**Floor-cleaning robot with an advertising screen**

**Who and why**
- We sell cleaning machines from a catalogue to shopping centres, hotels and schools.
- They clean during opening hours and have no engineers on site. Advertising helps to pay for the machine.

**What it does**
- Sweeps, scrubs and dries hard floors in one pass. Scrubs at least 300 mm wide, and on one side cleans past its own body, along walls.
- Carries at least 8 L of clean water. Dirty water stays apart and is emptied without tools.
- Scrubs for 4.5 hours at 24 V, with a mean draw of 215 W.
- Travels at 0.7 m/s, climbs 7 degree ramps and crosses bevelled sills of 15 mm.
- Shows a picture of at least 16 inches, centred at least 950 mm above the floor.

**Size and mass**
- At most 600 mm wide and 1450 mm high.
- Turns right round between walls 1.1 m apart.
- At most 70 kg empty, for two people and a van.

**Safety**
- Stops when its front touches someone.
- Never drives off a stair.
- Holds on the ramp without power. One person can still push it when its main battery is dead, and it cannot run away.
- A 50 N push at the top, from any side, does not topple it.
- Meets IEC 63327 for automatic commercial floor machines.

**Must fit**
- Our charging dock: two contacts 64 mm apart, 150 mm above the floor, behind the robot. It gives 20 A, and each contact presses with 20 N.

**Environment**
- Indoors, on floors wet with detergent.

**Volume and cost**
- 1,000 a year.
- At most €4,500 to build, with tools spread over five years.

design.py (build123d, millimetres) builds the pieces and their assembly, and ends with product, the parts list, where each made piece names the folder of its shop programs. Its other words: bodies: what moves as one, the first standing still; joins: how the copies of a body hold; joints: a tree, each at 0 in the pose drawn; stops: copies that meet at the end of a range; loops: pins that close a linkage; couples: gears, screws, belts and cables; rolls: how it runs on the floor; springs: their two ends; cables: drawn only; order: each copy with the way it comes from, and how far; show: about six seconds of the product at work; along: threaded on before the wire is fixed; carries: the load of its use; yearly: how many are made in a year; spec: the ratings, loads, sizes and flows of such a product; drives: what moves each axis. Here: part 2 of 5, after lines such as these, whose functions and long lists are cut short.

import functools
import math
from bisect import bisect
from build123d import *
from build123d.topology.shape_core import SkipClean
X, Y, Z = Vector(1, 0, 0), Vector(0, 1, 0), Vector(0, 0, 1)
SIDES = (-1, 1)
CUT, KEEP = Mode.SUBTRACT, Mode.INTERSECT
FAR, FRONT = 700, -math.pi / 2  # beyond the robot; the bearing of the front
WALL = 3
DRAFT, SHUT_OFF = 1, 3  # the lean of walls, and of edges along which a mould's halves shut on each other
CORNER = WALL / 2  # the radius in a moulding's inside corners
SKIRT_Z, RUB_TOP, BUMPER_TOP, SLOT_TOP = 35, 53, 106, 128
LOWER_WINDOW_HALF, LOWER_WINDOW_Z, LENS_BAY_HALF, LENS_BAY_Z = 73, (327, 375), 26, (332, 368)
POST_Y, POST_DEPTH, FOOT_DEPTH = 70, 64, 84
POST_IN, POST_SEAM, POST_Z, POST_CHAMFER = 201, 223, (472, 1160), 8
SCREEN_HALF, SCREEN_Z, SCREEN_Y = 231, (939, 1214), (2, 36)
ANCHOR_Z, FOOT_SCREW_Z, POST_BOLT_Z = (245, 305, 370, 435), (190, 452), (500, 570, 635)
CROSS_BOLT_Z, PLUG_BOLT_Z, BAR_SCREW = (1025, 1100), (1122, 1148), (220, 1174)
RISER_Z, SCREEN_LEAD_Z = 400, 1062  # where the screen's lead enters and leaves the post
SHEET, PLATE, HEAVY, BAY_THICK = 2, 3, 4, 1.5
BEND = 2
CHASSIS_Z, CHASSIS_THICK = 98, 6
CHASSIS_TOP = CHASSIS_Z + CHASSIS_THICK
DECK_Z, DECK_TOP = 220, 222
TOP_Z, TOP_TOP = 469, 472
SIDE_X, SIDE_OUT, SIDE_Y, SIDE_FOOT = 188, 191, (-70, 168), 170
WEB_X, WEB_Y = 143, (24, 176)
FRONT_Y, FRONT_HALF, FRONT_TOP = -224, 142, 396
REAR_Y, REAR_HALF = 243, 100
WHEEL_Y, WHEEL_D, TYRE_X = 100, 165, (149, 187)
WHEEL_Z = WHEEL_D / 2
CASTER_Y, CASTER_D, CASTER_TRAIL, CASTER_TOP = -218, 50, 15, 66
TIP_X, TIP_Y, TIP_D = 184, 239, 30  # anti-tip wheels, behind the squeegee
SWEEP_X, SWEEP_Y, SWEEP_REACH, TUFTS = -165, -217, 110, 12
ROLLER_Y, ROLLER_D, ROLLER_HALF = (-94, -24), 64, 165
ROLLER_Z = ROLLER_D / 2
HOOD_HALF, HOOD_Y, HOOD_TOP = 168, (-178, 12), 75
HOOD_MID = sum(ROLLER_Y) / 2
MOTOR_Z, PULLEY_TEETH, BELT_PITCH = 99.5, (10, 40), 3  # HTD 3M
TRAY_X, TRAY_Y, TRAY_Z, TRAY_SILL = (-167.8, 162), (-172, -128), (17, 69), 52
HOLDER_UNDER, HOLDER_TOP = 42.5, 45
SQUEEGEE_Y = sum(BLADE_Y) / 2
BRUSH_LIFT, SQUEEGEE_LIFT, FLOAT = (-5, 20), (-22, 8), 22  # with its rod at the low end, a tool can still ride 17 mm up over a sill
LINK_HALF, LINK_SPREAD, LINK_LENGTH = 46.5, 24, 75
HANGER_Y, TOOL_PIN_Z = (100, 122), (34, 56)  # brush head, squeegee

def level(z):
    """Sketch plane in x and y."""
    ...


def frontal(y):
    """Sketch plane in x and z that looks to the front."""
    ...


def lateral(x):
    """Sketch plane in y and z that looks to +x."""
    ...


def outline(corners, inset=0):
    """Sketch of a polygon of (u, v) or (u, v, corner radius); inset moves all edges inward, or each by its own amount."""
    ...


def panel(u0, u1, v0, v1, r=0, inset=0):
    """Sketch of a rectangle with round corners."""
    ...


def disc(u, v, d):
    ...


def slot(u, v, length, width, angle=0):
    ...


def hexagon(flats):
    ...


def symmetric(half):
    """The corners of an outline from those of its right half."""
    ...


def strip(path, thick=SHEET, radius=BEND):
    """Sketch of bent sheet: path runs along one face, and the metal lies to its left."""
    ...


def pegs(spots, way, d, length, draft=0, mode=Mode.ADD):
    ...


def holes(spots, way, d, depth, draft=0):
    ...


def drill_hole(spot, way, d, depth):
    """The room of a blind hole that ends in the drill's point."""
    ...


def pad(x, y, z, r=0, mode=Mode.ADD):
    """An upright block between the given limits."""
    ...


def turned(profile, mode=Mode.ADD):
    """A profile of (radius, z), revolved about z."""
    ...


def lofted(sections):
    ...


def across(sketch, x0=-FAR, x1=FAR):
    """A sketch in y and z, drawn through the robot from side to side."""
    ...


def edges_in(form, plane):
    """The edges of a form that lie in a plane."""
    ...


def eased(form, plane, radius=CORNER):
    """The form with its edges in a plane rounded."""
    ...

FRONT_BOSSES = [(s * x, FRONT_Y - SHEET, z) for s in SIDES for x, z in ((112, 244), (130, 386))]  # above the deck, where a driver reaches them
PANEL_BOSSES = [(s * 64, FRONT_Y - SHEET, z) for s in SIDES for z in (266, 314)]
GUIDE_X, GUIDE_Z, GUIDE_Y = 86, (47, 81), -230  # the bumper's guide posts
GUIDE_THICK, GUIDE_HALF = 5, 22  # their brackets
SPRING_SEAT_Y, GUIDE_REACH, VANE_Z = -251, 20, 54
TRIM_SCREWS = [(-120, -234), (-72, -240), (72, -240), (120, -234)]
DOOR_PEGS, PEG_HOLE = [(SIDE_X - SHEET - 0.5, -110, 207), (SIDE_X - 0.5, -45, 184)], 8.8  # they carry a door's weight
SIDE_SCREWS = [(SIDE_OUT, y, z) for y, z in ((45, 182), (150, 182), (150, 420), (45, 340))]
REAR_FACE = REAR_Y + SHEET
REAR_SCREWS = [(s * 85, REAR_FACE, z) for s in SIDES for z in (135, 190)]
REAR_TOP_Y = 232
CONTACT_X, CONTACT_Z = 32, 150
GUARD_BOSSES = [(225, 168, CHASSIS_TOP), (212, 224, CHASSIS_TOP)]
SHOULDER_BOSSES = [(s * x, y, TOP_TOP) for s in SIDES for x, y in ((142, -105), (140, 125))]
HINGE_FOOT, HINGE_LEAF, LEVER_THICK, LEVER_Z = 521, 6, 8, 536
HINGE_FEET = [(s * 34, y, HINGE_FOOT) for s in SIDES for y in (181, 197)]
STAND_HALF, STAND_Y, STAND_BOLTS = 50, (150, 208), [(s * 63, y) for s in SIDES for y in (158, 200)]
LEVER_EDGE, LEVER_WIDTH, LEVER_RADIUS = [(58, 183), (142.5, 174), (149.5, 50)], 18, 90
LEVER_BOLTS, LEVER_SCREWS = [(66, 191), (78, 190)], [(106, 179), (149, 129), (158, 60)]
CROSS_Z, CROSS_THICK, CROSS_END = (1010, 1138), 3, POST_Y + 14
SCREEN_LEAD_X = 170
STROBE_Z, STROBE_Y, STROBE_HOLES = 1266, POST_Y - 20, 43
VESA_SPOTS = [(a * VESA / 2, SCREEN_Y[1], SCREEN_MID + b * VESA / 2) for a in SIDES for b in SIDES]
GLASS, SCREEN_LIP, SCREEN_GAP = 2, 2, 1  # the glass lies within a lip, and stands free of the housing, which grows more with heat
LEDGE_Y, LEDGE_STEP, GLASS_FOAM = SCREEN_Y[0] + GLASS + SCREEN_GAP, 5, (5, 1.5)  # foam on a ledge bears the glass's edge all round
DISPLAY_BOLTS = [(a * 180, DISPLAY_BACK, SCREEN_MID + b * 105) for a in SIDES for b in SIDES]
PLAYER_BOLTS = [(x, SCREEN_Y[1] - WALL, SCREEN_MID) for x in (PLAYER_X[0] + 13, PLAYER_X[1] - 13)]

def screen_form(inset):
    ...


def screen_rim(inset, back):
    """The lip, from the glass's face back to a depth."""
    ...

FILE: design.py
def make_screen_housing():
    with BuildPart() as room:
        add(eased(screen_form(WALL), frontal(SCREEN_Y[1] - WALL)))
        add(eased(screen_rim(SCREEN_LIP, LEDGE_Y), frontal(LEDGE_Y), SCREEN_LIP / 2))
        pegs([(x, y - 8.5, z) for x, y, z in VESA_SPOTS], Y, 10, 8, 1, CUT)
        extrude([frontal(SCREEN_Y[1] - 1) * panel(-200, 200, z - 0.9, z + 0.9) for z in (SCREEN_Z[0] + 50, SCREEN_Z[1] - 50)], 10, taper=1, mode=CUT)
        fillet(room.edges(Select.NEW), WALL / 4)
    with BuildPart() as part:
        add(screen_form(0))
        add(screen_rim(0, LEDGE_Y + WALL))
        fillet(part.edges(Select.NEW), CORNER)
        add(room.part, mode=CUT)
        holes(VESA_SPOTS, -Y, 5, 6.8)
        holes(DISPLAY_BOLTS, Y, 5, WALL + 1)
        holes(PLAYER_BOLTS, Y, 3.4, WALL)
        holes([(SCREEN_LEAD_X, SCREEN_Y[1], SCREEN_LEAD_Z)], -Y, 14, WALL + 1)
        extrude([frontal(SCREEN_Y[1]) * slot(14 * k, z, 22, 3, 90) for k in range(-8, 9) for z in (SCREEN_Z[0] + 30, SCREEN_Z[1] - 30)], WALL + 1, mode=CUT)  # vents
    return part.part


def cross_plate_blank():
    with BuildPart() as part:
        extrude(level(CROSS_Z[0]) * strip([(-POST_IN, CROSS_END), (-POST_IN, SCREEN_Y[1]), (POST_IN, SCREEN_Y[1]), (POST_IN, CROSS_END)], CROSS_THICK, CROSS_THICK), CROSS_Z[1] - CROSS_Z[0])
        holes(VESA_SPOTS, Y, 4.5, CROSS_THICK)
        holes(PLAYER_BOLTS, Y, 8, WALL + CROSS_THICK)
        holes([(SCREEN_LEAD_X, SCREEN_Y[1], SCREEN_LEAD_Z)], Y, 14, CROSS_THICK)
        holes([(-POST_IN, POST_Y, z) for z in CROSS_BOLT_Z], X, 5.5, 2 * POST_IN)
        holes([(-POST_IN, POST_Y, SCREEN_LEAD_Z)], X, 14, 2 * POST_IN)
    return part.part


def make_cross_plate():
    """It lies open to the hand behind the screen, so its cut edges are broken."""
    with BuildPart() as part:
        add(cross_plate_blank())
        chamfer([edge for plane in (*map(level, CROSS_Z), frontal(CROSS_END)) for edge in edges_in(part, plane)], 0.3)
    return part.part


# ================================================================ frame

FLAT = SHEET + BEND  # from a bend's outer face to where the flat begins
CLINCH_HOLE, CLINCH_BODY = {3: 4.2, 4: 5.4, 5: 6.4}, {3: (6.3, 1.5), 4: (7.9, 2), 5: (8.7, 2)}  # self-clinching nuts, by their thread
AXLE_BOLTS = [(s * x, WHEEL_Y + t * 20) for s in SIDES for x in (102, 120) for t in SIDES]
AXLE_DOWELS = [(s * 111, WHEEL_Y + t * 20) for s in SIDES for t in SIDES]
DOWEL = (3, 12)
TIP_SPOTS = [(s * TIP_X, TIP_Y) for s in SIDES]
TIP_BOLTS = [(x + s * 11.5, y) for x, y in TIP_SPOTS for s in SIDES]
WEB_BOLTS = [(s * (WEB_X - 12), y) for s in SIDES for y in (WEB_Y[0] + 12, WEB_Y[1] - 12)]
HANGER_BOLTS = [(s * 30, y) for s in SIDES for y in HANGER_Y]
HAT_BOLTS = [(a * 54, CASTER_Y + b * 16) for a in SIDES for b in SIDES]
CASTER_BOLTS = [(a * 19, CASTER_Y + b * 19) for a in SIDES for b in SIDES]
SWEEP_WEB_X, SWEEP_PLATE_Z = SWEEP_X + 24, 50
SWEEP_BOLTS = [(SWEEP_WEB_X + 12, SWEEP_Y + s * 9) for s in SIDES]
SWEEP_MOTOR_BOLTS = [(SWEEP_X, SWEEP_Y + s * 11) for s in SIDES]
GUIDE_BOLTS = [(a * GUIDE_X + b * 12, GUIDE_Y + 17) for a in SIDES for b in SIDES]
FRONT_FEET = [(s * 114, FRONT_Y + 12) for s in SIDES]
BATTERY_HALF, BATTERY_Y, BATTERY_Z, PAD = 137, (10, 192), (109, 213), 5
BATTERY_STOPS, STOP_BOLT = [Pos(s * 80, y) * Rot(0, 0, turn) for y, turn in zip(BATTERY_Y, (180, 0)) for s in SIDES], (0, 13, CHASSIS_TOP)
STOP_BOLTS = [tuple((stop * Pos(STOP_BOLT)).position) for stop in BATTERY_STOPS]
REAR_FEET, REAR_TABS = ([(s * x, REAR_FACE - 11) for s in SIDES] for x in (117, 87))
BULKHEAD_Y, BULKHEAD_Z, BULKHEAD_BOLTS = 79.5, (224, 446), [(93, z) for z in (240, 335, 430)]
HARNESS_SLOTS, HARNESS_SLOT = [(s * 66, -189) for s in SIDES], (108, 20)
DUST_PORTS, WASTE_PORTS = [(-55, -112), (150, -124)], [(0, 211), (60, 211)]  # inlet, outlet
PORT_D = 25
WASTE_RUNNER_X, DUST_RUNNER_Y, RAIL_SIZE = 100, (-160, -87), (110, 12)
RAIL_OFF = RAIL_SIZE[1] / 2 + 1.2
RAILS = [Pos(s * (WASTE_RUNNER_X - RAIL_OFF), 150, DECK_TOP) * Rot(0, 0, 90) for s in SIDES] + [Pos(35, y - s * RAIL_OFF, DECK_TOP) for s, y in zip(SIDES, DUST_RUNNER_Y)]
RAIL_BOLTS = [(s * 32, 0) for s in SIDES]
RAIL_SPOTS = [(rail * Pos(x, y, -SHEET)).position for rail in RAILS for x, y in RAIL_BOLTS]
HOOD_SPIGOT, DRIP_X = (-55, -98), 60
AIR_Y, AIR_Z = DUST_PORTS[1][1], 158
BLOWER_BOLTS = [(x, AIR_Y + s * 30) for x in (25, 58) for s in SIDES]
FAN_X, INLET_D, DIVERTER_X = (66, 106), 34, (128, 182)
EXHAUST, EXHAUST_D = (sum(FAN_X) / 2, AIR_Y - 32), 32
DIVERTER_BOLTS = [(DUST_PORTS[1][0], AIR_Y + s * 18) for s in SIDES]
PUMP_AT, VALVE_AT, LOW_LIDAR_Y = (-120, -165), (-55, -175), -228
PUMP_BOLTS = [(PUMP_AT[0] + s * 22, PUMP_AT[1]) for s in SIDES]
VALVE_BOLTS = [(VALVE_AT[0] + s * 10, VALVE_AT[1]) for s in SIDES]
LOW_LIDAR_BOLTS = [(s * 13, LOW_LIDAR_Y) for s in SIDES]
DROP_SPOTS = [(s * 160, 238) for s in SIDES]  # for backing up; the stair sensors look ahead
SWEEP_LEAD_Y, CAMERA_LEAD_Z, CHARGE_X = -190, 387, 62
LEAD_HOLES = [(s * x, y) for s in SIDES for x, y in ((152, 204), (91, -193))] + [(SWEEP_X, SWEEP_LEAD_Y)]
LIFT_SPOTS = [(0, HOOD_MID), (-32, SQUEEGEE_Y)]  # brush head, squeegee
CLEVIS_PIN, CLEVIS_HALF, CLEVIS_BOLT = 14, 14, 12
TOOL_CLEVIS_PIN = 12 + FLOAT
DECK_CLEVIS_BOLTS = [(x, y + s * CLEVIS_BOLT) for x, y in LIFT_SPOTS for s in SIDES]
LIFT_TOP = DECK_Z - CLEVIS_PIN
DECK_SKIRT, FLANGE_BOLT_Z = 196, 208
SIDE_BOLTS = [(y, FLANGE_BOLT_Z) for y in (-55, 25, 95, 155)]
TOP_FLANGES, TOP_BOLTS = [(-68, -26), (30, 136)], [(y, 458) for y in (-47, 45, 120)]
FRONT_BOLT_X = 80
BAY_Y, BAY_BOLTS = -175, [(s * 110, -167) for s in SIDES]  # 41 mm over the boards: a mated XT60 and the bend of its lead
TANK_X, TANK_Y, TANK_Z, TANK_FOOT_X = (-182, 172), (-73, 77), (DECK_TOP + 5, TOP_Z - 5), 112
TANK_MID = sum(TANK_Y) / 2
FILLER, FILLER_WAY, FILLER_NOTCH = Vector(165, TANK_MID, 437), (X + Z).normalized(), (28, 404)  # the mouth of the neck; half width and foot of the frame side's notch before it
DRAIN_X, DRAIN_Y, DRAIN_Z, DRAIN_D = 182, -58, 120, 12  # the tank's tap, behind the left door, and its hose
DRAIN_BOLTS = [(DRAIN_X, DRAIN_Y + s * 16) for s in SIDES]
COMPUTER_Y = -15
COMPUTER_BOLTS = [(a * 62, COMPUTER_Y + b * 42) for a in SIDES for b in SIDES]
RELEASE_X, RELEASE_Y, RELEASE_HIGH = (104, 160), (-80, 30), 28  # the brakes' own battery
RELEASE_BOLTS = [(sum(RELEASE_X) / 2, y - s * 10) for s, y in zip(SIDES, RELEASE_Y)]
SPEAKER_SPOTS = [(s * 126, -158) for s in SIDES]
SPEAKER_BOLTS = [(x + s * 14, y) for x, y in SPEAKER_SPOTS for s in SIDES]
CARRIER_HALF, CARRIER_THICK, CONTACT_WINDOW = 73, 5, (55, 10)
CONTACT_BOLTS = [(s * CONTACT_X + t * 13, REAR_FACE, CONTACT_Z) for s in SIDES for t in SIDES]
CARRIER_BOLTS = [(s * (CARRIER_HALF - 8), REAR_FACE, CONTACT_Z) for s in SIDES]
LEVEL_Y, LEVEL_Z, LEVEL_FACE = 137, 404, 181  # the waste tank is full at this height
LEVEL_BOLTS = [(SIDE_X, LEVEL_Y + s * 9, LEVEL_Z) for s in SIDES]
TUBE_SENSOR, TUBE_Z = (-TANK_FOOT_X, -55), DECK_Z - 11
HOSE_X, HOSE_Z, HOSE_CLIP_Y = 170, 198, (60, 128)
LEADS_X, LEADS_Z, LEAD_CLIP_Y, CLIP_HOLE = 152, 181, (42, 158), 5
LOWER_CAMERA_Z = sum(LENS_BAY_Z) / 2
CAMERA_BOLTS = [(s * 36, FRONT_Y, LOWER_CAMERA_Z) for s in SIDES]
STAIR_X, STAIR_Z, STAIR_TILT = 57, 360, 50  # they see the floor 340 mm ahead of the caster; the robot stops within 200, on a wet floor too
STAIR_BOLTS = [(s * STAIR_X, FRONT_Y, STAIR_Z + up) for s in SIDES for up in (-4, 6)]
STANDOFF = 8
BOARD_THICK, BOARD_Y, BOARD_EDGE = 1.6, FRONT_Y - SHEET + STANDOFF, 4
DRIVER_SIZE, MAIN_SIZE, STROBE_SIZE = (62, 72), (124, 70), (96, 24)
DRIVER_SPOTS = [(x, 266) for x in (-99, -33, 33, 99)]
CONTROLLER_SPOT, POWER_SPOT = (-66, 342), (66, 342)
# the sockets, across and up from each board's middle
DRIVER_SOCKETS = {"supply": (-25, -10), "motor": (0, -30), "sensors": (-8, 30), "bus": (13, 30), "brake": (26, 12), "release": (26, 21)}
CONTROLLER_SOCKETS = {"supply": (50, -10), "side brush": (-46, -28), "brush lift": (-33, -28), "squeegee lift": (-20, -28), "water": (-2, -28), "diverter": (13, -28), "blower": (24, -28), "bus": (38, -28),
                      "bumper": (-54, -8), "drop": (-54, 10), "stair": (-46, 12), "lid": (-39, 28), "tanks": (-25, 28), "computer": (-12, 28), "battery": (-2, 28), "relays": (14, 28), "lamps": (28.5, 28)}
STROBE_SOCKET = (32, -5)
POWER_SOCKETS = {"battery": (-55, 0), "wheel 1": (48, -9), "wheel 2": (48, -17), "roller 1": (-45, -29), "roller 2": (-32, -29), "blower": (-19, -29), "controller": (2, -29), "relays": (30, -29),
                 "stop": (36, 7), "computer": (55, 8), "arch": (48, 21), "reserve": (57, 18)}


def board_holes(size):
    return [(a * (size[0] / 2 - BOARD_EDGE), b * (size[1] / 2 - BOARD_EDGE)) for a in SIDES for b in SIDES]


STANDOFFS = [(x + u, z + v) for spots, size in ((DRIVER_SPOTS, DRIVER_SIZE), ([CONTROLLER_SPOT, POWER_SPOT], MAIN_SIZE)) for x, z in spots for u, v in board_holes(size)]


def on(spots, z):
    return [(spot[0], spot[1], z) for spot in spots]


CHASSIS_PLAN = symmetric([(26, -257), (40, -252), (135, -244, 120), (185, -221, 60), (203, -160, 60), (203, 16, 4), (WEB_X + 0.5, 16, 4), (WEB_X + 0.5, 184, 4), (196, 184, 4), (204, 160, 4),
                          (232, 160, 4), (232, 215, 30), (206, 249, 10), (120, 254, 50)])


def make_chassis():
    thick = CHASSIS_THICK
    with BuildPart() as part:
        extrude(level(CHASSIS_Z) * outline(CHASSIS_PLAN), thick)
        extrude(level(CHASSIS_Z) * outline([(-220, -137), (-163, -137, 4), (-163, -121), (-101, -121, 4), (-101, 3, 4), (-160, 3), (-160, 30), (-220, 30)]), thick, mode=CUT)  # roller drive
        for x, y in ((-22, 22), (HOOD_MID - 24, HOOD_MID + 24)), ((-54, 22), (197, 270)):  # lifts and suction hose
            pad(x, y, (CHASSIS_Z, CHASSIS_TOP), 6, CUT)
        for spots, d in (([HOOD_SPIGOT], 44), ([EXHAUST], EXHAUST_D + 3), ([(DRIP_X, HOOD_MID)] + LEAD_HOLES, 16), (AXLE_BOLTS, 6), (WEB_BOLTS + HANGER_BOLTS + FRONT_FEET, 5.5), (HAT_BOLTS + STOP_BOLTS + REAR_FEET, 5),
                         (BLOWER_BOLTS + DIVERTER_BOLTS + PUMP_BOLTS + TIP_BOLTS + [(s * x, y) for s in SIDES for x, y, _ in GUARD_BOSSES], 4.5), (SWEEP_BOLTS + GUIDE_BOLTS + TRIM_SCREWS + DRAIN_BOLTS, 4),
                         (VALVE_BOLTS + LOW_LIDAR_BOLTS + DROP_SPOTS, 3.6), (AXLE_DOWELS, DOWEL[0])):
            holes(on(spots, CHASSIS_Z), Z, d, thick)
    return part.part


def make_deck_web():
    """A channel beside the battery, built for the +x side about its middle."""
    half = (WEB_Y[1] - WEB_Y[0]) / 2
    with BuildPart() as part:
        extrude(frontal(half) * strip([(WEB_X - 20, CHASSIS_TOP), (WEB_X, CHASSIS_TOP), (WEB_X, DECK_Z), (WEB_X - 20, DECK_Z)]), 2 * half)
        holes([(x, y - WEB_Y[0] - half, CHASSIS_Z) for x, y in WEB_BOLTS if x > 0], Z, CLINCH_HOLE[5], DECK_TOP - CHASSIS_Z)
        extrude(lateral(WEB_X - 3) * panel(-40, 40, 135, 190, 15), 5, mode=CUT)
        holes([(WEB_X, y - WEB_Y[0] - half, LEADS_Z) for y in LEAD_CLIP_Y], -X, CLIP_HOLE, SHEET)
    return part.part


def make_deck():
    edge, front, rear = SIDE_X - FLAT, FRONT_Y + FLAT, REAR_FACE - 1
    with BuildPart() as part:
        extrude(level(DECK_Z) * outline(symmetric([(FRONT_HALF, front, 5), (edge, -172, 5), (edge, 180, 5), (150, 226, 30), (REAR_HALF + 12, rear, 5)])), SHEET)
        extrude(frontal(SIDE_Y[1]) * strip([(SIDE_X, DECK_SKIRT), (SIDE_X, DECK_TOP), (-SIDE_X, DECK_TOP), (-SIDE_X, DECK_SKIRT)]), SIDE_Y[1] + 160)
        extrude(lateral(-REAR_HALF) * strip([(0, DECK_TOP), (FRONT_Y, DECK_TOP), (FRONT_Y, DECK_SKIRT)]), 2 * REAR_HALF)
        holes(on(DUST_PORTS + WASTE_PORTS, DECK_Z), Z, PORT_D, SHEET)
        holes([(TANK_FOOT_X, TANK_MID, DECK_Z)], Z, 31, SHEET)
        extrude(level(DECK_Z) * slot(-TANK_FOOT_X, TANK_MID, 38, 31), SHEET, mode=CUT)  # takes up the tank's shrinkage
        holes(on(STOP_BOLTS[2:] + REAR_FEET, DECK_Z), Z, 7, SHEET)  # ways in for the driver
        holes([(HOSE_X, y, DECK_Z) for y in HOSE_CLIP_Y], Z, CLIP_HOLE, SHEET)
        holes(on(WEB_BOLTS + REAR_TABS, DECK_Z), Z, 5.5, SHEET)
        holes(on(DECK_CLEVIS_BOLTS, DECK_Z), Z, 4.5, SHEET)
        holes(on(BAY_BOLTS, DECK_Z), Z, CLINCH_HOLE[3], SHEET)
        holes(RAIL_SPOTS + on([TUBE_SENSOR], DECK_Z), Z, 3.4, SHEET)
        extrude([level(DECK_Z) * slot(x, y, *HARNESS_SLOT) for x, y in HARNESS_SLOTS], SHEET, mode=CUT)
        holes([(-SIDE_X, *DOOR_PEGS[0][1:])], X, PEG_HOLE, 2 * SIDE_X)
        holes([(-SIDE_X, y, z) for y, z in SIDE_BOLTS], X, CLINCH_HOLE[5], 2 * SIDE_X)
        holes([(s * FRONT_BOLT_X, FRONT_Y, FLANGE_BOLT_Z) for s in SIDES], Y, CLINCH_HOLE[5], SHEET)
    return part.part


def make_rear_plate():
    """Braces the deck against the chassis. It comes off, and then the squeegee's lift and the waste ports, to let the battery out."""
    foot, tab, low, high, half = REAR_FEET[1][0], REAR_TABS[1][0], CHASSIS_TOP + FLAT, DECK_Z - FLAT, 13
    with BuildPart() as part:
        extrude(frontal(REAR_FACE) * outline(symmetric([(foot + half, low), (foot + half, 126, 6), (tab + half, 160, 6), (tab + half, high), (tab - half - 6, high), (tab - half - 6, DECK_Z, 2)])), SHEET)
        for s in SIDES:
            extrude(lateral(s * foot - half) * strip([(REAR_FACE - 18, CHASSIS_TOP), (REAR_FACE, CHASSIS_TOP), (REAR_FACE, 120)]), 2 * half)
            extrude(lateral(s * tab - half) * strip([(REAR_FACE, 200), (REAR_FACE, DECK_Z), (REAR_FACE - 18, DECK_Z)]), 2 * half)
        holes(on(REAR_FEET, CHASSIS_TOP), Z, 5.5, SHEET)
        holes(on(REAR_TABS, DECK_Z), -Z, CLINCH_HOLE[5], SHEET)
        holes(REAR_SCREWS + CARRIER_BOLTS, -Y, CLINCH_HOLE[4], SHEET)
        extrude(frontal(REAR_FACE) * panel(-CONTACT_WINDOW[0], CONTACT_WINDOW[0], CONTACT_Z - CONTACT_WINDOW[1], CONTACT_Z + CONTACT_WINDOW[1], 4), SHEET, mode=CUT)
    return part.part


def make_contact_carrier():
    """Insulates the charging contacts; their screws' heads stand 6 mm clear in the rear plate's window."""
    with BuildPart() as part:
        extrude(frontal(REAR_FACE + CARRIER_THICK) * panel(-CARRIER_HALF, CARRIER_HALF, CONTACT_Z - 17, CONTACT_Z + 17, 4), CARRIER_THICK)
        holes(CONTACT_BOLTS + CARRIER_BOLTS, Y, 4.5, CARRIER_THICK)
        holes([(s * CONTACT_X, REAR_FACE, CONTACT_Z) for s in SIDES], Y, 10, CARRIER_THICK)
    return part.part


def make_tub_rail():
    """Two of them lead a tub's runners onto the port seals."""
    half, side = RAIL_SIZE[0] / 2, RAIL_SIZE[1] / 2
    with BuildPart() as part:
        extrude(outline(symmetric([(half - 12, -side, 10), (half, 3 - side, 1.5), (half, side - 3, 1.5), (half - 12, side, 10)])), PLATE)
        holes(on(RAIL_BOLTS, 0), Z, 3, PLATE)
    return part.part


def make_front_frame():
    notch, face = 95, FRONT_Y - SHEET
    with BuildPart() as part:
        extrude(frontal(FRONT_Y) * outline(symmetric([(notch, 146, 8), (notch, CHASSIS_TOP + FLAT), (FRONT_HALF, CHASSIS_TOP + FLAT), (FRONT_HALF, FRONT_TOP, 6)])), SHEET)
        for x in (-FRONT_HALF, notch):
            extrude(lateral(x) * strip([(face, 130), (face, CHASSIS_TOP), (FRONT_Y + 20, CHASSIS_TOP)]), FRONT_HALF - notch)
        holes(on(FRONT_FEET, CHASSIS_TOP), Z, CLINCH_HOLE[5], SHEET)
        holes([(s * FRONT_BOLT_X, face, FLANGE_BOLT_Z) for s in SIDES], Y, 5.5, SHEET)
        holes(FRONT_BOSSES, Y, 4.6, SHEET)
        holes(PANEL_BOSSES, Y, 3.8, SHEET)
        holes(CAMERA_BOLTS + STAIR_BOLTS, -Y, 3.4, SHEET)
        holes([(x, face, z) for x, z in STANDOFFS], Y, 4.2, SHEET)
        holes([(0, face, CAMERA_LEAD_Z)], Y, 10, SHEET)
    return part.part


def make_bay_cover():
    with BuildPart() as part:
        extrude(lateral(-FRONT_HALF) * strip([(BAY_Y - 6, FRONT_TOP - BAY_THICK), (BAY_Y, FRONT_TOP - BAY_THICK), (BAY_Y, DECK_TOP), (BAY_Y + 13, DECK_TOP)], BAY_THICK, BAY_THICK), 2 * FRONT_HALF)
        holes(on(BAY_BOLTS, DECK_TOP), Z, 3.4, 2)
    return part.part


def make_frame_side():
    """Carries a post of the arch; built about its inner face."""
    thick, (half, foot) = PLATE, FILLER_NOTCH
    with BuildPart() as part:
        extrude(lateral(0) * outline([(SIDE_Y[0], SIDE_FOOT, 6), (SIDE_Y[1], SIDE_FOOT, 6), (SIDE_Y[1], 436, 6), (138, TOP_Z, 6), (SIDE_Y[0], TOP_Z, 6)]), thick)
        extrude([lateral(0) * panel(*y, 240, 378, 14) for y in ((-48, 26), (106, 146))], thick, mode=CUT)
        extrude(lateral(0) * panel(TANK_MID - half, TANK_MID + half, foot, FAR, 14), thick, mode=CUT)
        for spots, d in ((SIDE_BOLTS + TOP_BOLTS + BULKHEAD_BOLTS, 5.5), ([(POST_Y, z) for z in ANCHOR_Z], 6.6), ([(POST_Y, RISER_Z)], 14),
                         ([spot[1:] for spot in SIDE_SCREWS], CLINCH_HOLE[4]), ([DOOR_PEGS[1][1:]], PEG_HOLE), ([spot[1:] for spot in LEVEL_BOLTS], 3.4)):
            holes([(0, y, z) for y, z in spots], X, d, thick)
    return part.part


def make_bulkhead():
    """Stands between the tanks, and keeps the arch from swaying sideways."""
    tip = BULKHEAD_BOLTS[0][0] + 9
    with BuildPart() as part:
        extrude(level(BULKHEAD_Z[0]) * strip([(-SIDE_X, tip), (-SIDE_X, BULKHEAD_Y), (SIDE_X, BULKHEAD_Y), (SIDE_X, tip)]), BULKHEAD_Z[1] - BULKHEAD_Z[0])
        holes([(-SIDE_X, y, z) for y, z in BULKHEAD_BOLTS], X, CLINCH_HOLE[5], 2 * SIDE_X)
    return part.part


def make_top_plate():
    edge, rear = SIDE_X - 2 * PLATE, REAR_TOP_Y + PLATE
    with BuildPart() as part:
        extrude(level(TOP_Z) * outline(symmetric([(150, -178, 8), (edge, -128, 8), (edge, 142, 5), (140, 204, 30), (88, rear - 2 * PLATE, 5)])), PLATE)
        for y0, y1 in TOP_FLANGES:
            extrude(frontal(y1) * strip([(SIDE_X, 450), (SIDE_X, TOP_TOP), (-SIDE_X, TOP_TOP), (-SIDE_X, 450)], PLATE, PLATE), y1 - y0)
        extrude(lateral(-75) * strip([(rear, 456.5), (rear, TOP_TOP), (200, TOP_TOP)], PLATE, PLATE), 150)
        pad((-90, 90), (-160, -85), (TOP_Z, TOP_TOP), 15, CUT)
        for spots, d in ((SHOULDER_BOSSES, 4.6), (COMPUTER_BOLTS + RELEASE_BOLTS, 4.5), (SPEAKER_BOLTS, 3.4), (STAND_BOLTS, 5.5)):
            holes(on(spots, TOP_Z), Z, d, PLATE)
        holes([(-SIDE_X, y, z) for y, z in TOP_BOLTS], X, CLINCH_HOLE[5], 2 * SIDE_X)
    return part.part


def make_hinge_stand():
    """Leads the handle's load past the shells into the top plate."""
    leg = STAND_HALF - HEAVY
    with BuildPart() as part:
        extrude(frontal(STAND_Y[1]) * strip(symmetric([(STAND_HALF + 22, TOP_TOP), (leg, TOP_TOP), (leg, HINGE_FOOT - HEAVY)])[::-1], HEAVY, HEAVY), STAND_Y[1] - STAND_Y[0])
        holes(on(STAND_BOLTS, TOP_TOP), Z, CLINCH_HOLE[5], HEAVY)
        holes(HINGE_FEET, -Z, 5.5, HEAVY)
    return part.part


def make_handle_lever():
    """Carries the handle's torque round its rear corner to a hinge; built about its middle plane."""
    with BuildPart() as part:
        extrude(level(-LEVER_THICK / 2) * strip(LEVER_EDGE, LEVER_WIDTH, LEVER_RADIUS), LEVER_THICK, Z)
        holes(on(LEVER_BOLTS, -LEVER_THICK / 2), Z, 5, LEVER_THICK)
        holes(on(LEVER_SCREWS, -LEVER_THICK / 2), Z, 4.6, LEVER_THICK)
    return part.part


def make_battery_stop():
    """Built about the battery's face."""
    with BuildPart() as part:
        extrude(lateral(-15) * strip([(0, CHASSIS_TOP + 25), (0, CHASSIS_TOP), (22, CHASSIS_TOP)]), 30)
        holes([STOP_BOLT], Z, 5.5, SHEET)
    return part.part

def make_caster_bracket():
    with BuildPart() as part:
        extrude(frontal(CASTER_Y + 27) * strip(symmetric([(62, CHASSIS_Z - HEAVY), (40, CHASSIS_Z - HEAVY), (40, CASTER_TOP)])[::-1], HEAVY, HEAVY), 54)
        holes(on(HAT_BOLTS, CHASSIS_Z), -Z, 5.5, HEAVY)
        holes(on(CASTER_BOLTS, CASTER_TOP), Z, 5.5, HEAVY)
    return part.part


def make_sweep_bracket():
    with BuildPart() as part:
        extrude(frontal(SWEEP_Y + 16) * strip([(SWEEP_X, SWEEP_PLATE_Z), (SWEEP_WEB_X + SHEET, SWEEP_PLATE_Z), (SWEEP_WEB_X + SHEET, CHASSIS_Z - SHEET), (SWEEP_WEB_X + 19, CHASSIS_Z - SHEET)]), 32)
        pegs([(SWEEP_X, SWEEP_Y, SWEEP_PLATE_Z)], Z, 32, SHEET)
        holes([(SWEEP_X, SWEEP_Y, SWEEP_PLATE_Z)], Z, 12.2, SHEET)
        holes(on(SWEEP_MOTOR_BOLTS, SWEEP_PLATE_Z), Z, 3.4, SHEET)
        holes(on(SWEEP_BOLTS, CHASSIS_Z), -Z, 4.5, SHEET)
    return part.part


SWITCH_BOLT_Z = VANE_Z - 9


def make_bumper_bracket():
    """Guides two of the bumper's posts, and stops it; built about their plane."""
    with BuildPart() as part:
        extrude(lateral(-GUIDE_HALF) * strip([(GUIDE_Y + 28, CHASSIS_Z), (GUIDE_Y, CHASSIS_Z), (GUIDE_Y, VANE_Z)], GUIDE_THICK, GUIDE_THICK), 2 * GUIDE_HALF)
        extrude(frontal(GUIDE_Y + GUIDE_THICK) * panel(-GUIDE_REACH - 7, GUIDE_REACH + 7, SKIRT_Z + 2, VANE_Z + 8, 3), GUIDE_THICK)
        holes([(0, GUIDE_Y, z) for z in GUIDE_Z], Y, 8.6, GUIDE_THICK)
        holes([(s * GUIDE_REACH, GUIDE_Y, SWITCH_BOLT_Z) for s in SIDES], Y, 3.4, GUIDE_THICK)
        holes([(x - GUIDE_X, y, CHASSIS_Z) for x, y in GUIDE_BOLTS if x > 0], -Z, 4.5, GUIDE_THICK)
    return part.part


def bare_board(size, spots, d):
    with BuildPart() as part:
        pad((-size[0] / 2, size[0] / 2), (-size[1] / 2, size[1] / 2), (0, BOARD_THICK))
        holes(on(spots, 0), Z, d, BOARD_THICK)
    return part.part


def make_motor_driver():
    return bare_board(DRIVER_SIZE, board_holes(DRIVER_SIZE), 3.2)


def make_controller():
    return bare_board(MAIN_SIZE, board_holes(MAIN_SIZE), 3.2)


def make_power_board():
    return bare_board(MAIN_SIZE, board_holes(MAIN_SIZE), 3.2)


def make_strobe_board():
    return bare_board(STROBE_SIZE, [(s * STROBE_HOLES, 0) for s in SIDES], 2.2)


# ================================================================ hub wheels. z runs outward from the robot's middle plane

DRUM_R, DRUM_BORE, DRUM_Z, DRUM_FLOOR = 64, 57.5, (150, 186), 183
DRUM_BOLTS = [(60.75 * math.cos(a), 60.75 * math.sin(a)) for a in (math.radians(30 + 60 * k) for k in range(6))]
LID_Z, INNER_BEARING_Z, STATOR_Z, OUTER_BEARING_Z = 146, 152, 164, 173
MAGNET_Z, OUTER_BEARING_SEAT = (154, 180), 15.99
AXLE_D, AXLE_FLATS, AXLE_Z, CLAMP_Z, STATOR_SEAT, STATOR_FLAT = 17, 14, (94, 182), 140, 20, 9
CAP_THICK = 5
STATOR_WEB, WINDOW_R = (166, 171), 26
BRAKE_R, BRAKE_Z, DISC_Z = 46.75, (179.5, 198.5), (194, 196)
DOME_R, DOME_Z = 52.5, (201, 204.5)  # the drum's dome holds the brake
BRAKE_BOLTS, DISC_BOLTS = ([tuple((X * r).rotate(Axis.Z, start + 120 * k))[:2] for k in range(3)] for r, start in ((28.5, 90), (27, 30)))


def drum_radius(z):
    return DRUM_R - (z - DRUM_Z[0]) * math.tan(math.radians(DRAFT))


def drum_profile(stock=0):
    """With stock: as cast, with draft in the bores that are turned afterwards."""
    lean, (floor, top) = 1.2 * stock, DOME_Z
    return [(0, top), (DOME_R - 0.4, top, 3), (DOME_R, DRUM_Z[1], 1), (drum_radius(DRUM_Z[1]), DRUM_Z[1], 2), (drum_radius(DRUM_Z[0] - stock), DRUM_Z[0] - stock), (DRUM_BORE - stock, DRUM_Z[0] - stock),
            (DRUM_BORE - stock - lean, MAGNET_Z[1] - stock), (DRUM_BORE - 2, MAGNET_Z[1] - stock), (DRUM_BORE - 2.3, DRUM_FLOOR, 1), (DOME_R - 3, DRUM_FLOOR, 2), (DOME_R - 3.6, floor, 1),
            (20.4, floor, 1), (19.5, OUTER_BEARING_Z), (OUTER_BEARING_SEAT - stock, OUTER_BEARING_Z), (OUTER_BEARING_SEAT - stock - lean / 2, AXLE_Z[1] - stock), (14.5, AXLE_Z[1] - stock), (13.9, floor, 1), (0, floor)]


def drum(stock):
    with BuildPart() as part:
        turned(drum_profile(stock))
        if not stock:
            holes(on(DRUM_BOLTS, DRUM_Z[0]), Z, 3, 9)
            holes(on(DISC_BOLTS, DOME_Z[0]), Z, 4.5, DOME_Z[1] - DOME_Z[0])
    return part.part


def make_wheel_drum():
    return drum(0)


WHEEL_COVER = [(20.5, INNER_BEARING_Z + 10), (20.5, 152.5), (DRUM_BORE - 0.52, 152.5), (DRUM_BORE - 0.02, 152), (DRUM_BORE - 0.02, DRUM_Z[0]), (DRUM_R - 0.3, DRUM_Z[0]),
               (DRUM_R - 0.3, LID_Z + 0.5), (DRUM_R - 0.8, LID_Z)]
WHEEL_COVER_BORE = [(18, INNER_BEARING_Z + 10), (17.49, INNER_BEARING_Z + 9.5), (17.49, INNER_BEARING_Z), (14, INNER_BEARING_Z), (14, LID_Z)]


def make_wheel_cover():
    with BuildPart() as part:
        turned(WHEEL_COVER + WHEEL_COVER_BORE[::-1])
        holes(on(DRUM_BOLTS, LID_Z), Z, 3.4, 4)
    return part.part


AXLE_INNER = [(AXLE_D / 2 - 0.5, AXLE_Z[0]), (AXLE_D / 2, AXLE_Z[0] + 0.5), (AXLE_D / 2, INNER_BEARING_Z + 10), (11, INNER_BEARING_Z + 10)]
AXLE_OUTER = [(7, AXLE_Z[1]), (7.5, AXLE_Z[1] - 0.5), (7.5, OUTER_BEARING_Z), (STATOR_SEAT / 2 - 0.5, OUTER_BEARING_Z), (STATOR_SEAT / 2, OUTER_BEARING_Z - 0.5), (STATOR_SEAT / 2, STATOR_Z), (11, STATOR_Z)]
AXLE_BORE, LEAD_SLOT, LEAD_Z = 9, 8, (160, 172)


def make_axle():
    """Hollow, with a slot that lets the three leads out side by side; flats for the clamp and one for the stator. Silicone fills its mouth and the slot, and beds the leads."""
    with BuildPart() as part:
        turned([(0, AXLE_Z[0]), *AXLE_INNER, *AXLE_OUTER[::-1], (0, AXLE_Z[1])])
        add(drill_hole((0, 0, AXLE_Z[0]), Z, AXLE_BORE, LEAD_Z[1] + 0.5 - AXLE_Z[0]), mode=CUT)
        for s in SIDES:
            pad((-12, 12), sorted((s * AXLE_FLATS / 2, s * 12)), (AXLE_Z[0], CLAMP_Z), mode=CUT)
        pad((-12, 12), (STATOR_FLAT, 12), (STATOR_Z, AXLE_Z[1]), mode=CUT)
        extrude(frontal(0) * slot(0, sum(LEAD_Z) / 2, LEAD_Z[1] - LEAD_Z[0], LEAD_SLOT, 90), 12, mode=CUT)
    return part.part


def make_tyre():
    middle, r = sum(TYRE_X) / 2, WHEEL_D / 2
    with BuildPart() as part:
        turned([(drum_radius(TYRE_X[0]), TYRE_X[0]), (r - 0.6, TYRE_X[0], 4), (r, middle), (r - 0.6, TYRE_X[1], 4), (drum_radius(TYRE_X[1]), TYRE_X[1])])
        for k, z in enumerate((TYRE_X[0], middle + 4)):  # tread
            extrude([level(z) * (Rot(0, 0, 15 * n + 7.5 * k + 3) * panel(r - 2.5, r + 2, -1.5, 1.5)) for n in range(24)], 15, mode=CUT)
    return part.part


BLOCK_X, BLOCK_HALF, BLOCK_Z = (94, CLAMP_Z), 30, (WHEEL_Z - AXLE_FLATS / 2 + 0.3, CHASSIS_Z)
BLOCK_BOLTS, BLOCK_DOWELS = ([(x, y - WHEEL_Y) for x, y in spots if x > 0] for spots in (AXLE_BOLTS, AXLE_DOWELS))


def make_axle_block():
    """Stands 0.3 short of the axle's lower flat, so that the cap squeezes the axle."""
    with BuildPart() as part:
        pad(BLOCK_X, (-BLOCK_HALF, BLOCK_HALF), BLOCK_Z)
        pad(BLOCK_X, (-AXLE_D / 2 - 0.05, AXLE_D / 2 + 0.05), (BLOCK_Z[0], WHEEL_Z + AXLE_FLATS / 2), mode=CUT)
        holes(on(BLOCK_BOLTS, CHASSIS_Z), -Z, 6.6, 30)
        holes(on(BLOCK_DOWELS, CHASSIS_Z), -Z, DOWEL[0] + 0.1, 30)
    return part.part


CAP_Z = WHEEL_Z - AXLE_FLATS / 2 - CAP_THICK


def make_axle_cap():
    with BuildPart() as part:
        pad((BLOCK_X[0] - 2, BLOCK_X[1] - 2), (-BLOCK_HALF, BLOCK_HALF), (CAP_Z, CAP_Z + CAP_THICK), 5)
        holes(on(BLOCK_BOLTS, CAP_Z), Z, 6.6, CAP_THICK)
    return part.part


# ================================================================ lifts

PIN_D, PIN_HOLE, BUSH_SEAT, CHEEK_X, SPRING_X = 6, 6.2, 8, LINK_HALF + 1 + SHEET + 0.2, 56.5
LINK_PIN_HALF, CLEVIS_PIN_HALF, CLIP_GROOVE, HOOK_GROOVE = 61, CLEVIS_HALF + 3, (5, 0.75), (4.4, 1.5)
HANGER_Z = [z + sum(lift) / 2 for z, lift in zip(TOOL_PIN_Z, (BRUSH_LIFT, SQUEEGEE_LIFT))]
LINK_ANGLES = [math.degrees(math.asin((z - pivot) / LINK_LENGTH)) for z, pivot in zip(TOOL_PIN_Z, HANGER_Z)]
TOOL_PIN_Y = [y + s * LINK_LENGTH * math.cos(math.radians(a)) for y, s, a in zip(HANGER_Y, SIDES, LINK_ANGLES)]
HANGER_PINS = [(y, z + up) for y, z in zip(HANGER_Y, HANGER_Z) for up in (0, LINK_SPREAD)]
TOOL_PINS = [(y, z + up) for y, z in zip(TOOL_PIN_Y, TOOL_PIN_Z) for up in (0, LINK_SPREAD)]
LIFT_FEET = [HOOD_TOP, HOLDER_TOP + SHEET]
HEAD_BOLTS = [(s * x, HOOD_Y[1], 54) for s in SIDES for x in (12, 36)]
HOLDER_BOLTS = [(a * 32, SQUEEGEE_Y + b * 23) for b in SIDES for a in SIDES]


def make_link_hanger():
    low = min(HANGER_Z) - 9
    with BuildPart() as part:
        extrude(frontal(HANGER_Y[1] + 11) * strip([(CHEEK_X, low), (CHEEK_X, CHASSIS_Z), (-CHEEK_X, CHASSIS_Z), (-CHEEK_X, low)]), HANGER_Y[1] - HANGER_Y[0] + 22)
        holes([(-CHEEK_X, y, z) for y, z in HANGER_PINS], X, PIN_HOLE, 2 * CHEEK_X)
        holes(on(HANGER_BOLTS, CHASSIS_Z), -Z, CLINCH_HOLE[5], SHEET)
    return part.part


def make_lift_link():
    """Two arms in one U; it turns about x and reaches along y."""
    with BuildPart() as part:
        extrude(frontal(LINK_LENGTH - 18) * strip([(-LINK_HALF, 0), (-LINK_HALF, -13), (LINK_HALF, -13), (LINK_HALF, 0)]), LINK_LENGTH - 36)
        extrude([lateral(x) * slot(LINK_LENGTH / 2, 0, LINK_LENGTH + 15, 15) for x in (-LINK_HALF, LINK_HALF - SHEET)], SHEET)
        holes([(-LINK_HALF, y, 0) for y in (0, LINK_LENGTH)], X, BUSH_SEAT, 2 * LINK_HALF)
    return part.part


def make_head_bracket():
    rear = TOOL_PIN_Y[0] + 9
    with BuildPart() as part:
        extrude(level(TOOL_PIN_Z[0] - 11) * strip([(-CHEEK_X, rear), (-CHEEK_X, HOOD_Y[1]), (CHEEK_X, HOOD_Y[1]), (CHEEK_X, rear)]), LINK_SPREAD + 20)
        holes([(-CHEEK_X, y, z) for y, z in TOOL_PINS[:2]], X, PIN_HOLE, 2 * CHEEK_X)
        holes(HEAD_BOLTS, Y, 4.5, SHEET)
    return part.part


def make_squeegee_bracket():
    """Four screws clamp the holder under it, ahead of the blades and behind them."""
    (y, low), (_, high), start = *TOOL_PINS[2:], HOLDER_TOP + FLAT
    front, rear = HOLDER_BOLTS[0][1] - 7, HOLDER_BOLTS[-1][1] + 7
    with BuildPart() as part:
        extrude(frontal(rear) * strip([(-CHEEK_X, start + 1), (-CHEEK_X, HOLDER_TOP), (CHEEK_X, HOLDER_TOP), (CHEEK_X, start + 1)]), rear - front)
        cheek = outline([(y - 8, start + 0.5, 4), (rear, start + 0.5), (rear, start + 5, 2), (y + 21, start + 5, 3), (y + 10, high + 7, 5), (y - 8, high + 7, 6)])
        extrude([lateral(x) * cheek for x in (-CHEEK_X, CHEEK_X - SHEET)], SHEET)
        holes([(-CHEEK_X, y, z) for z in (low, high)], X, PIN_HOLE, 2 * CHEEK_X)
        holes([(0, SQUEEGEE_Y, HOLDER_TOP)], Z, PORT_D + 1, SHEET)
        holes(on(HOLDER_BOLTS, HOLDER_TOP), Z, 4.6, SHEET)
        pad((-15, 15), (rear - 4, FAR), (HOLDER_TOP, HOLDER_TOP + SHEET), 2, CUT)  # round the middle support wheel's screws
    return part.part


def clevis(pin, play, bolt_hole):
    top = pin + 7
    with BuildPart() as part:
        extrude(frontal(17) * strip([(-CLEVIS_HALF, top), (-CLEVIS_HALF, 0), (CLEVIS_HALF, 0), (CLEVIS_HALF, top)]), 34)
        add(across(outline([(-17, -1), (17, -1), (17, 10), (8, top, 5), (-8, top, 5), (-17, 10)])), mode=KEEP)
        add(across(slot(0, pin - play / 2, play + PIN_HOLE, PIN_HOLE, 90) if play else disc(0, pin, PIN_HOLE)), mode=CUT)
        holes([(0, s * CLEVIS_BOLT, 0) for s in SIDES], Z, bolt_hole, SHEET)
    return part.part


def make_deck_clevis():
    return clevis(CLEVIS_PIN, 0, CLINCH_HOLE[4])


def make_tool_clevis():
    """The rod only lifts: the tool hangs on its pin by the top of the slots, and on the floor is free to rise."""
    return clevis(TOOL_CLEVIS_PIN, FLOAT, 4.5)


def grooved_pin(half, grooves):
    """A pin with grooves for DIN 6799 clips and spring hooks; each is (distance from the middle, floor, width)."""
    with BuildPart() as part:
        Cylinder(PIN_D / 2, 2 * half)
        chamfer(part.edges().filter_by(GeomType.CIRCLE), 0.5)
        for z, d, width in ((s * (start + width / 2), d, width) for start, d, width in grooves for s in SIDES):
            turned([(d / 2, z - width / 2), (PIN_D, z - width / 2), (PIN_D, z + width / 2), (d / 2, z + width / 2)], CUT)
    return part.part


LINK_GROOVES, CLEVIS_GROOVES = [(CHEEK_X + 0.1, *CLIP_GROOVE), (SPRING_X - HOOK_GROOVE[1] / 2, *HOOK_GROOVE)], [(CLEVIS_HALF + 0.1, *CLIP_GROOVE)]


def make_link_pin():
    return grooved_pin(LINK_PIN_HALF, LINK_GROOVES)


def make_clevis_pin():
    return grooved_pin(CLEVIS_PIN_HALF, CLEVIS_GROOVES)


def coil(outer, wire, length):
    with BuildPart() as part:
        turned([(outer / 2 - wire, 0), (outer / 2, 0), (outer / 2, length), (outer / 2 - wire, length)])
    return part.part


PULL_ENDS = [(Vector(0, *HANGER_PINS[k]), Vector(0, *TOOL_PINS[k + 1])) for k in (0, 2)]
PULL_WAYS = [(b - a).normalized() for a, b in PULL_ENDS]
PULL_SPRINGS = [(*sizes, (b - a).length + HOOK_GROOVE[0]) for sizes, (a, b) in zip(((8, 1), (10, 1.4)), PULL_ENDS)]  # outside, wire, length inside the hooks, which go round the far side of the pins' grooves
BUMPER_SPRING = (11, 0.8, GUIDE_Y - SPRING_SEAT_Y)


def make_brush_spring():
    """Pulls across the parallel links with 13 N, and so presses the rollers down."""
    return coil(*PULL_SPRINGS[0])


def make_squeegee_spring():
    """Each pulls 33 N on the floor and 45 N raised; the two press the blades down with 21 N."""
    return coil(*PULL_SPRINGS[1])


def make_bumper_spring():
    return coil(*BUMPER_SPRING)


# ================================================================ brush head but for its lower edge

HOOD_WALL, CAP_OUT, CAP_WALL = 3, 196, 2.5
PLATE_OUT = HOOD_HALF + PLATE
HOOD_THICK, DRIP_D, BELT_SET = 7, 1, 1.6  # under the screws; the drip holes; how far a motor slides to tension its belt
HOOD_PORTS, DRIP_Z, DRIP_HOLES = [(-117.5, 69), (5, 69)], 66, [22 + 44 * k for k in range(-4, 4)]
RAIL_Z = TRAY_Z[1] - 2.5
MOTOR_BOLTS = [(y + a * 15.5, MOTOR_Z + b * 15.5) for y in ROLLER_Y for a in SIDES for b in SIDES]  # NEMA 17
HUB_BOLTS = [(14 * math.cos(a), 14 * math.sin(a)) for a in (math.radians(30 + 120 * k) for k in range(3))]
COVER_BOLTS = [(HOOD_MID, 20), (HOOD_MID, 108)]
BELT_X = (177.5, 186.5)
CORE_D, CORE_BORE, PLUG_LENGTH, HEX = 44, 40, 16, 12
DRIVE_PLUG_X = -149
SKIRT_THICK, SKIRT_GRIP = 2, 0.2  # two rubber skirts keep spray and litter under the hood; the rollers lift the dirt, and the air carries off the dust that they raise
FRONT_FLAP_X, FRONT_FLAP_Y, FRONT_FLAP_Z = (-90, 156), TRAY_Y[1] - 6, (5, TRAY_Z[0])
REAR_FLAP_X, REAR_FLAP_Y, REAR_FLAP_Z = (0.5 - HOOD_HALF, HOOD_HALF - 0.5), HOOD_Y[1], (2, 20)
FLAP_NOTCHES, FLAP_NOTCH = 12, (2, 7)


def hood_section():
    """An extrusion with rails for the tray, two screw ports, the water channel and a groove for the skirt. It leaves the debris 7 mm to fly over the front roller."""
    (y0, y1), under_top = HOOD_Y, HOOD_TOP - HOOD_WALL
    t0, t1, lip = TRAY_Y[0] - 0.5, TRAY_Y[1] + 0.5, RAIL_Z - 2.5
    channel = [(HOOD_MID - 20, under_top, 1), (HOOD_MID - 16, HOOD_TOP - HOOD_THICK, 1), (HOOD_MID - 6.5, HOOD_TOP - HOOD_THICK, 1), (HOOD_MID - 6.5, DRIP_Z - 6.5, 5)]
    gap, root = SKIRT_THICK / 2 - SKIRT_GRIP, REAR_FLAP_Z[1]
    groove = [(y1 - HOOD_WALL, root - 7, 0.6), (y1 - gap, root - 7, 0.6), (y1 - gap, root), (y1 + gap, root), (y1 + gap, root - 7, 0.6), (y1 + HOOD_WALL, root - 7, 0.6), (y1 + HOOD_WALL, root + 2, 1), (y1, root + 2, 0.5)]
    body = outline([(y0, HOOD_TOP, 2), (y0, lip, 2), (t0, lip, 0.5), (t0, RAIL_Z, 0.5), (y0 + 2.5, RAIL_Z, 0.5), (y0 + 2.5, under_top, 0.5), (t1 + 3, under_top, 0.5), (t1 + 3, RAIL_Z, 0.5),
                    (t1, RAIL_Z, 0.5), (t1, lip, 0.5), (HOOD_PORTS[0][0] + 4.5, lip, 4), (HOOD_PORTS[0][0] + 4.5, under_top, 1),
                    *channel, *((2 * HOOD_MID - y, z, r) for y, z, r in channel[::-1]), (HOOD_PORTS[1][0] - 4.5, under_top, 1), (HOOD_PORTS[1][0] - 4.5, lip, 3), (y1 - HOOD_THICK, lip - 2, 1),
                    (y1 - HOOD_THICK, 50, 1), (y1 - HOOD_WALL, 44, 1), *groove, (y1, HOOD_TOP, 2)])
    return body - [disc(y, z, 3.3) for y, z in HOOD_PORTS] - disc(HOOD_MID, DRIP_Z, 6.8)


def make_brush_hood():
    with BuildPart() as part:
        extrude(lateral(-HOOD_HALF) * hood_section(), 2 * HOOD_HALF)
        for s in SIDES:
            holes([(s * HOOD_HALF, y, z) for y, z in HOOD_PORTS], -X * s, 4, 15)
            holes([(s * HOOD_HALF, HOOD_MID, DRIP_Z)], -X * s, 8, 10)
        holes([(*HOOD_SPIGOT, HOOD_TOP)], -Z, 24, HOOD_WALL)
        holes([(0, HOOD_MID + s * CLEVIS_BOLT, HOOD_TOP) for s in SIDES], -Z, 4, HOOD_THICK)
        holes([(DRIP_X, HOOD_MID, HOOD_TOP)], -Z, 5, HOOD_TOP - DRIP_Z)
        holes([(x, HOOD_MID, DRIP_Z) for x in DRIP_HOLES], -Z, DRIP_D, 8)
        holes(HEAD_BOLTS, -Y, 4, HOOD_THICK)
    return part.part


DRIVE_SIDE = [(-133, 8, 30), (15, 8, 30), (15, 70, 20), (0, 124, 8), (-118, 124, 8), (-133, 70, 20)]
IDLER_SIDE = [(-124, 8, 26), (11.5, 8, 26), (11.5, HOOD_TOP + 0.5, 6), (-124, HOOD_TOP + 0.5, 6)]


def make_drive_plate():
    with BuildPart() as part:
        extrude(lateral(-PLATE_OUT) * outline(DRIVE_SIDE), PLATE)
        for spots, d in (([(y, MOTOR_Z) for y in ROLLER_Y], 22.4), (MOTOR_BOLTS, 3.4)):
            extrude([lateral(-PLATE_OUT) * slot(y, z, d + BELT_SET, d, 90) for y, z in spots], PLATE, mode=CUT)
        for spots, d in (([(y, ROLLER_Z) for y in ROLLER_Y], 19), (HOOD_PORTS, 4.5), (COVER_BOLTS, CLINCH_HOLE[4]), ([(y + u, ROLLER_Z + v) for y in ROLLER_Y for u, v in HUB_BOLTS], 3.4)):
            holes([(-PLATE_OUT, y, z) for y, z in spots], X, d, PLATE)
    return part.part


def cap_form(corners, side, start, inset):
    rows = [(start - inset, inset), (CAP_OUT - 4 - inset / 2, inset + 0.4), (CAP_OUT - inset, 3 + inset / 2)]
    return lofted([lateral(side * x) * outline(corners, by) for x, by in rows])


def make_belt_cover():
    with BuildPart() as room:
        add(eased(cap_form(DRIVE_SIDE, -1, PLATE_OUT, CAP_WALL), lateral(CAP_WALL - CAP_OUT)))
        pegs([(-PLATE_OUT, y, z) for y, z in COVER_BOLTS], -X, 8.5, 30, 0.6, CUT)
    with BuildPart() as part:
        add(cap_form(DRIVE_SIDE, -1, PLATE_OUT, 0))
        add(room.part, mode=CUT)
        holes([(1 - PLATE_OUT, y, z) for y, z in COVER_BOLTS], -X, 4.9, 30, -0.55)
    return part.part


IDLER_SEATS, IDLER_SEAT = [(ROLLER_HALF, y, ROLLER_Z) for y in ROLLER_Y], (7.9, 12)


def idler_cap_blank():
    with BuildPart() as room:
        add(eased(cap_form(IDLER_SIDE, 1, HOOD_HALF, CAP_WALL), lateral(CAP_OUT - CAP_WALL)))
        pegs([(HOOD_HALF, y, z) for y, z in HOOD_PORTS], X, 9, 30, 0.6, CUT)
    with BuildPart() as part:
        add(cap_form(IDLER_SIDE, 1, HOOD_HALF, 0))
        add(room.part, mode=CUT)
        holes([(HOOD_HALF - 1, y, z) for y, z in HOOD_PORTS], X, 4.9, 30, -0.55)
        pegs(IDLER_SEATS, X, 12, CAP_OUT - 1 - ROLLER_HALF, 0.6)
        holes(IDLER_SEATS, X, 7.2, CAP_OUT - CAP_WALL - ROLLER_HALF, -0.8)
    return part.part


def make_idler_cap():
    """Comes off with two screws, so that the rollers can be drawn out."""
    with BuildPart() as part:
        add(idler_cap_blank())
        add([drill_hole(spot, X, *IDLER_SEAT) for spot in IDLER_SEATS], mode=CUT)
    return part.part


HOUSING_D, HOUSING_LENGTH = 35, 18
SPINDLE_SEAL, IDLER_SEAL, SLEEVE_LENGTH = (10, 17, 3), (12, 22, 4), 5  # lip seals: shaft, bore, width
HOUSING_BORE = [(11.4, 0), (11, 0.4), (11, 14), (SPINDLE_SEAL[1] / 2, 14), (SPINDLE_SEAL[1] / 2, HOUSING_LENGTH)]


def make_spindle_housing():
    """Holds two 608 bearings and, toward the wet, a lip seal, inside the roller's hollow end."""
    with BuildPart() as part:
        turned([*HOUSING_BORE, (HOUSING_D / 2, HOUSING_LENGTH), (HOUSING_D / 2, 0)])
        holes(on(HUB_BOLTS, 0), Z, 3, 8)
    return part.part


SPINDLE_Z, SPINDLE_FLAT = (-20, 34), (3.4, -3)
SPINDLE = [(3.5, SPINDLE_Z[0]), (4, SPINDLE_Z[0] + 0.5), (4, 14), (SPINDLE_SEAL[0] / 2 - 0.2, 14), (SPINDLE_SEAL[0] / 2, 14.5), (SPINDLE_SEAL[0] / 2, HOUSING_LENGTH + 0.8), (7, HOUSING_LENGTH + 0.8)]


def make_roller_spindle():
    """From 12 mm hexagon bar; z = 0 is the drive plate's inner face."""
    with BuildPart() as part:
        extrude(level(SPINDLE_Z[0]) * hexagon(HEX), SPINDLE_Z[1] - SPINDLE_Z[0])
        turned([(0, SPINDLE_Z[0]), *SPINDLE, (7, SPINDLE_Z[1]), (0, SPINDLE_Z[1])], KEEP)
        pad((-5, 5), (SPINDLE_FLAT[0], 5), (SPINDLE_Z[0], SPINDLE_FLAT[1]), mode=CUT)
    return part.part


def make_roller_core():
    with BuildPart() as part:
        extrude(level(-ROLLER_HALF) * (disc(0, 0, CORE_D) - disc(0, 0, CORE_BORE)), 2 * ROLLER_HALF)
    return part.part


PLUG_R = CORE_BORE / 2 - 0.05  # solvent-cemented
PLUG = [(PLUG_R, 0), (PLUG_R, PLUG_LENGTH - 1), (PLUG_R - 1, PLUG_LENGTH)]
IDLER_BORE = [(11.4, 0), (11.02, 0.4), (11.02, SLEEVE_LENGTH + 7), (9.5, SLEEVE_LENGTH + 7), (9.5, PLUG_LENGTH)]


def make_drive_plug():
    with BuildPart() as part:
        turned([(0, 0), *PLUG, (0, PLUG_LENGTH)])
        extrude(hexagon(HEX + 0.15), PLUG_LENGTH, mode=CUT)
    return part.part


def make_idler_plug():
    """Its bearing lies behind a lip seal, which runs on a sleeve over the idler pin."""
    with BuildPart() as part:
        turned(PLUG + IDLER_BORE[::-1])
    return part.part


def tray_form(inset):
    (x0, x1), (z0, z1) = TRAY_X, TRAY_Z
    rows = [(z1 + inset, x0 + inset, 0), (38 + inset / 2, x0 + 0.5 + inset, 0.5), (z0 + inset, -104, 0.9)]
    return lofted([level(z) * panel(left, x1 - by - inset, TRAY_Y[0] + by + inset, TRAY_Y[1] - by - inset, 5 - inset) for z, left, by in rows])


def tray_mouth(grown=0):
    """The rear wall is cut down where the front roller throws the debris in."""
    return Solid.extrude(frontal(TRAY_Y[1] + 5) * outline([(-150, HOOD_TOP), (-136, TRAY_SILL, 4), (144, TRAY_SILL, 4), (146, HOOD_TOP)], -grown), -Y * 10)


def make_tray():
    """Its grip reaches to the left door, which keeps it in."""
    with BuildPart() as part:
        add(tray_form(0))
        pad((TRAY_X[0], TRAY_X[1] + 39), (TRAY_Y[0] - 3, TRAY_Y[1] + 3), (RAIL_Z, TRAY_Z[1]), 2)
        add(tray_form(1.8), mode=CUT)
        add(tray_mouth(), mode=CUT)
        extrude(level(RAIL_Z) * slot(TRAY_X[1] + 21, sum(TRAY_Y) / 2, 34, 22, 90), 5, mode=CUT)  # finger hole
        holes([(x, sum(TRAY_Y) / 2, TRAY_Z[0]) for x in range(-80, 150, 45)], Z, 2, 2)  # drains
        for inset, taper, mode in ((-1.2, DRAFT, Mode.ADD), (SKIRT_GRIP, -DRAFT, CUT)):  # the pocket that grips the skirt
            extrude(level(TRAY_Z[0]) * panel(*FRONT_FLAP_X, FRONT_FLAP_Y - SKIRT_THICK / 2, FRONT_FLAP_Y + SKIRT_THICK / 2, 0, inset), 4, -Z, taper=taper, mode=mode)
    return part.part


def flap(x, y, z, notches):
    with BuildPart() as part:
        extrude(frontal(y + SKIRT_THICK / 2) * panel(*x, *z), SKIRT_THICK)
        for k in range(notches):
            middle = x[0] + (x[1] - x[0]) * (k + 0.5) / notches
            pad((middle - FLAP_NOTCH[0] / 2, middle + FLAP_NOTCH[0] / 2), (y - SKIRT_THICK, y + SKIRT_THICK), (z[0], z[0] + FLAP_NOTCH[1]), mode=CUT)
    return part.part


def make_front_skirt():
    """Slit into fingers that let litter through; it ends where the side brush delivers."""
    return flap(FRONT_FLAP_X, FRONT_FLAP_Y, FRONT_FLAP_Z, FLAP_NOTCHES)


def make_rear_skirt():
    return flap(REAR_FLAP_X, REAR_FLAP_Y, REAR_FLAP_Z, 0)


# ================================================================ side brush, about its own axis

SWEEP_Z, COUPLING_Z, FINGER_R, FINGER_SWEEP, FINGER_OUT, TUFT_D, TUFT_DEEP = 29, 49, 22, 40, 13, 2.4, 10
FINGER_WAY = X.rotate(Axis.Z, FINGER_SWEEP)
FINGER_END = X * FINGER_R + FINGER_WAY * FINGER_OUT + Z * 24.4
TUFT_RUN = math.sqrt(SWEEP_REACH ** 2 - (FINGER_R * FINGER_WAY.Y) ** 2) - FINGER_R * FINGER_WAY.X - FINGER_OUT
TUFT_TIP = Vector(FINGER_END.X, FINGER_END.Y, 1.3) + FINGER_WAY * TUFT_RUN
TUFT_WAY = (TUFT_TIP - FINGER_END).normalized()
TUFT_ROOT = FINGER_END - TUFT_WAY * TUFT_DEEP
TUFT_TURNS = [Rot(0, 0, 360 * k / TUFTS) for k in range(TUFTS)]
COUPLING_SCREW_Z = 43
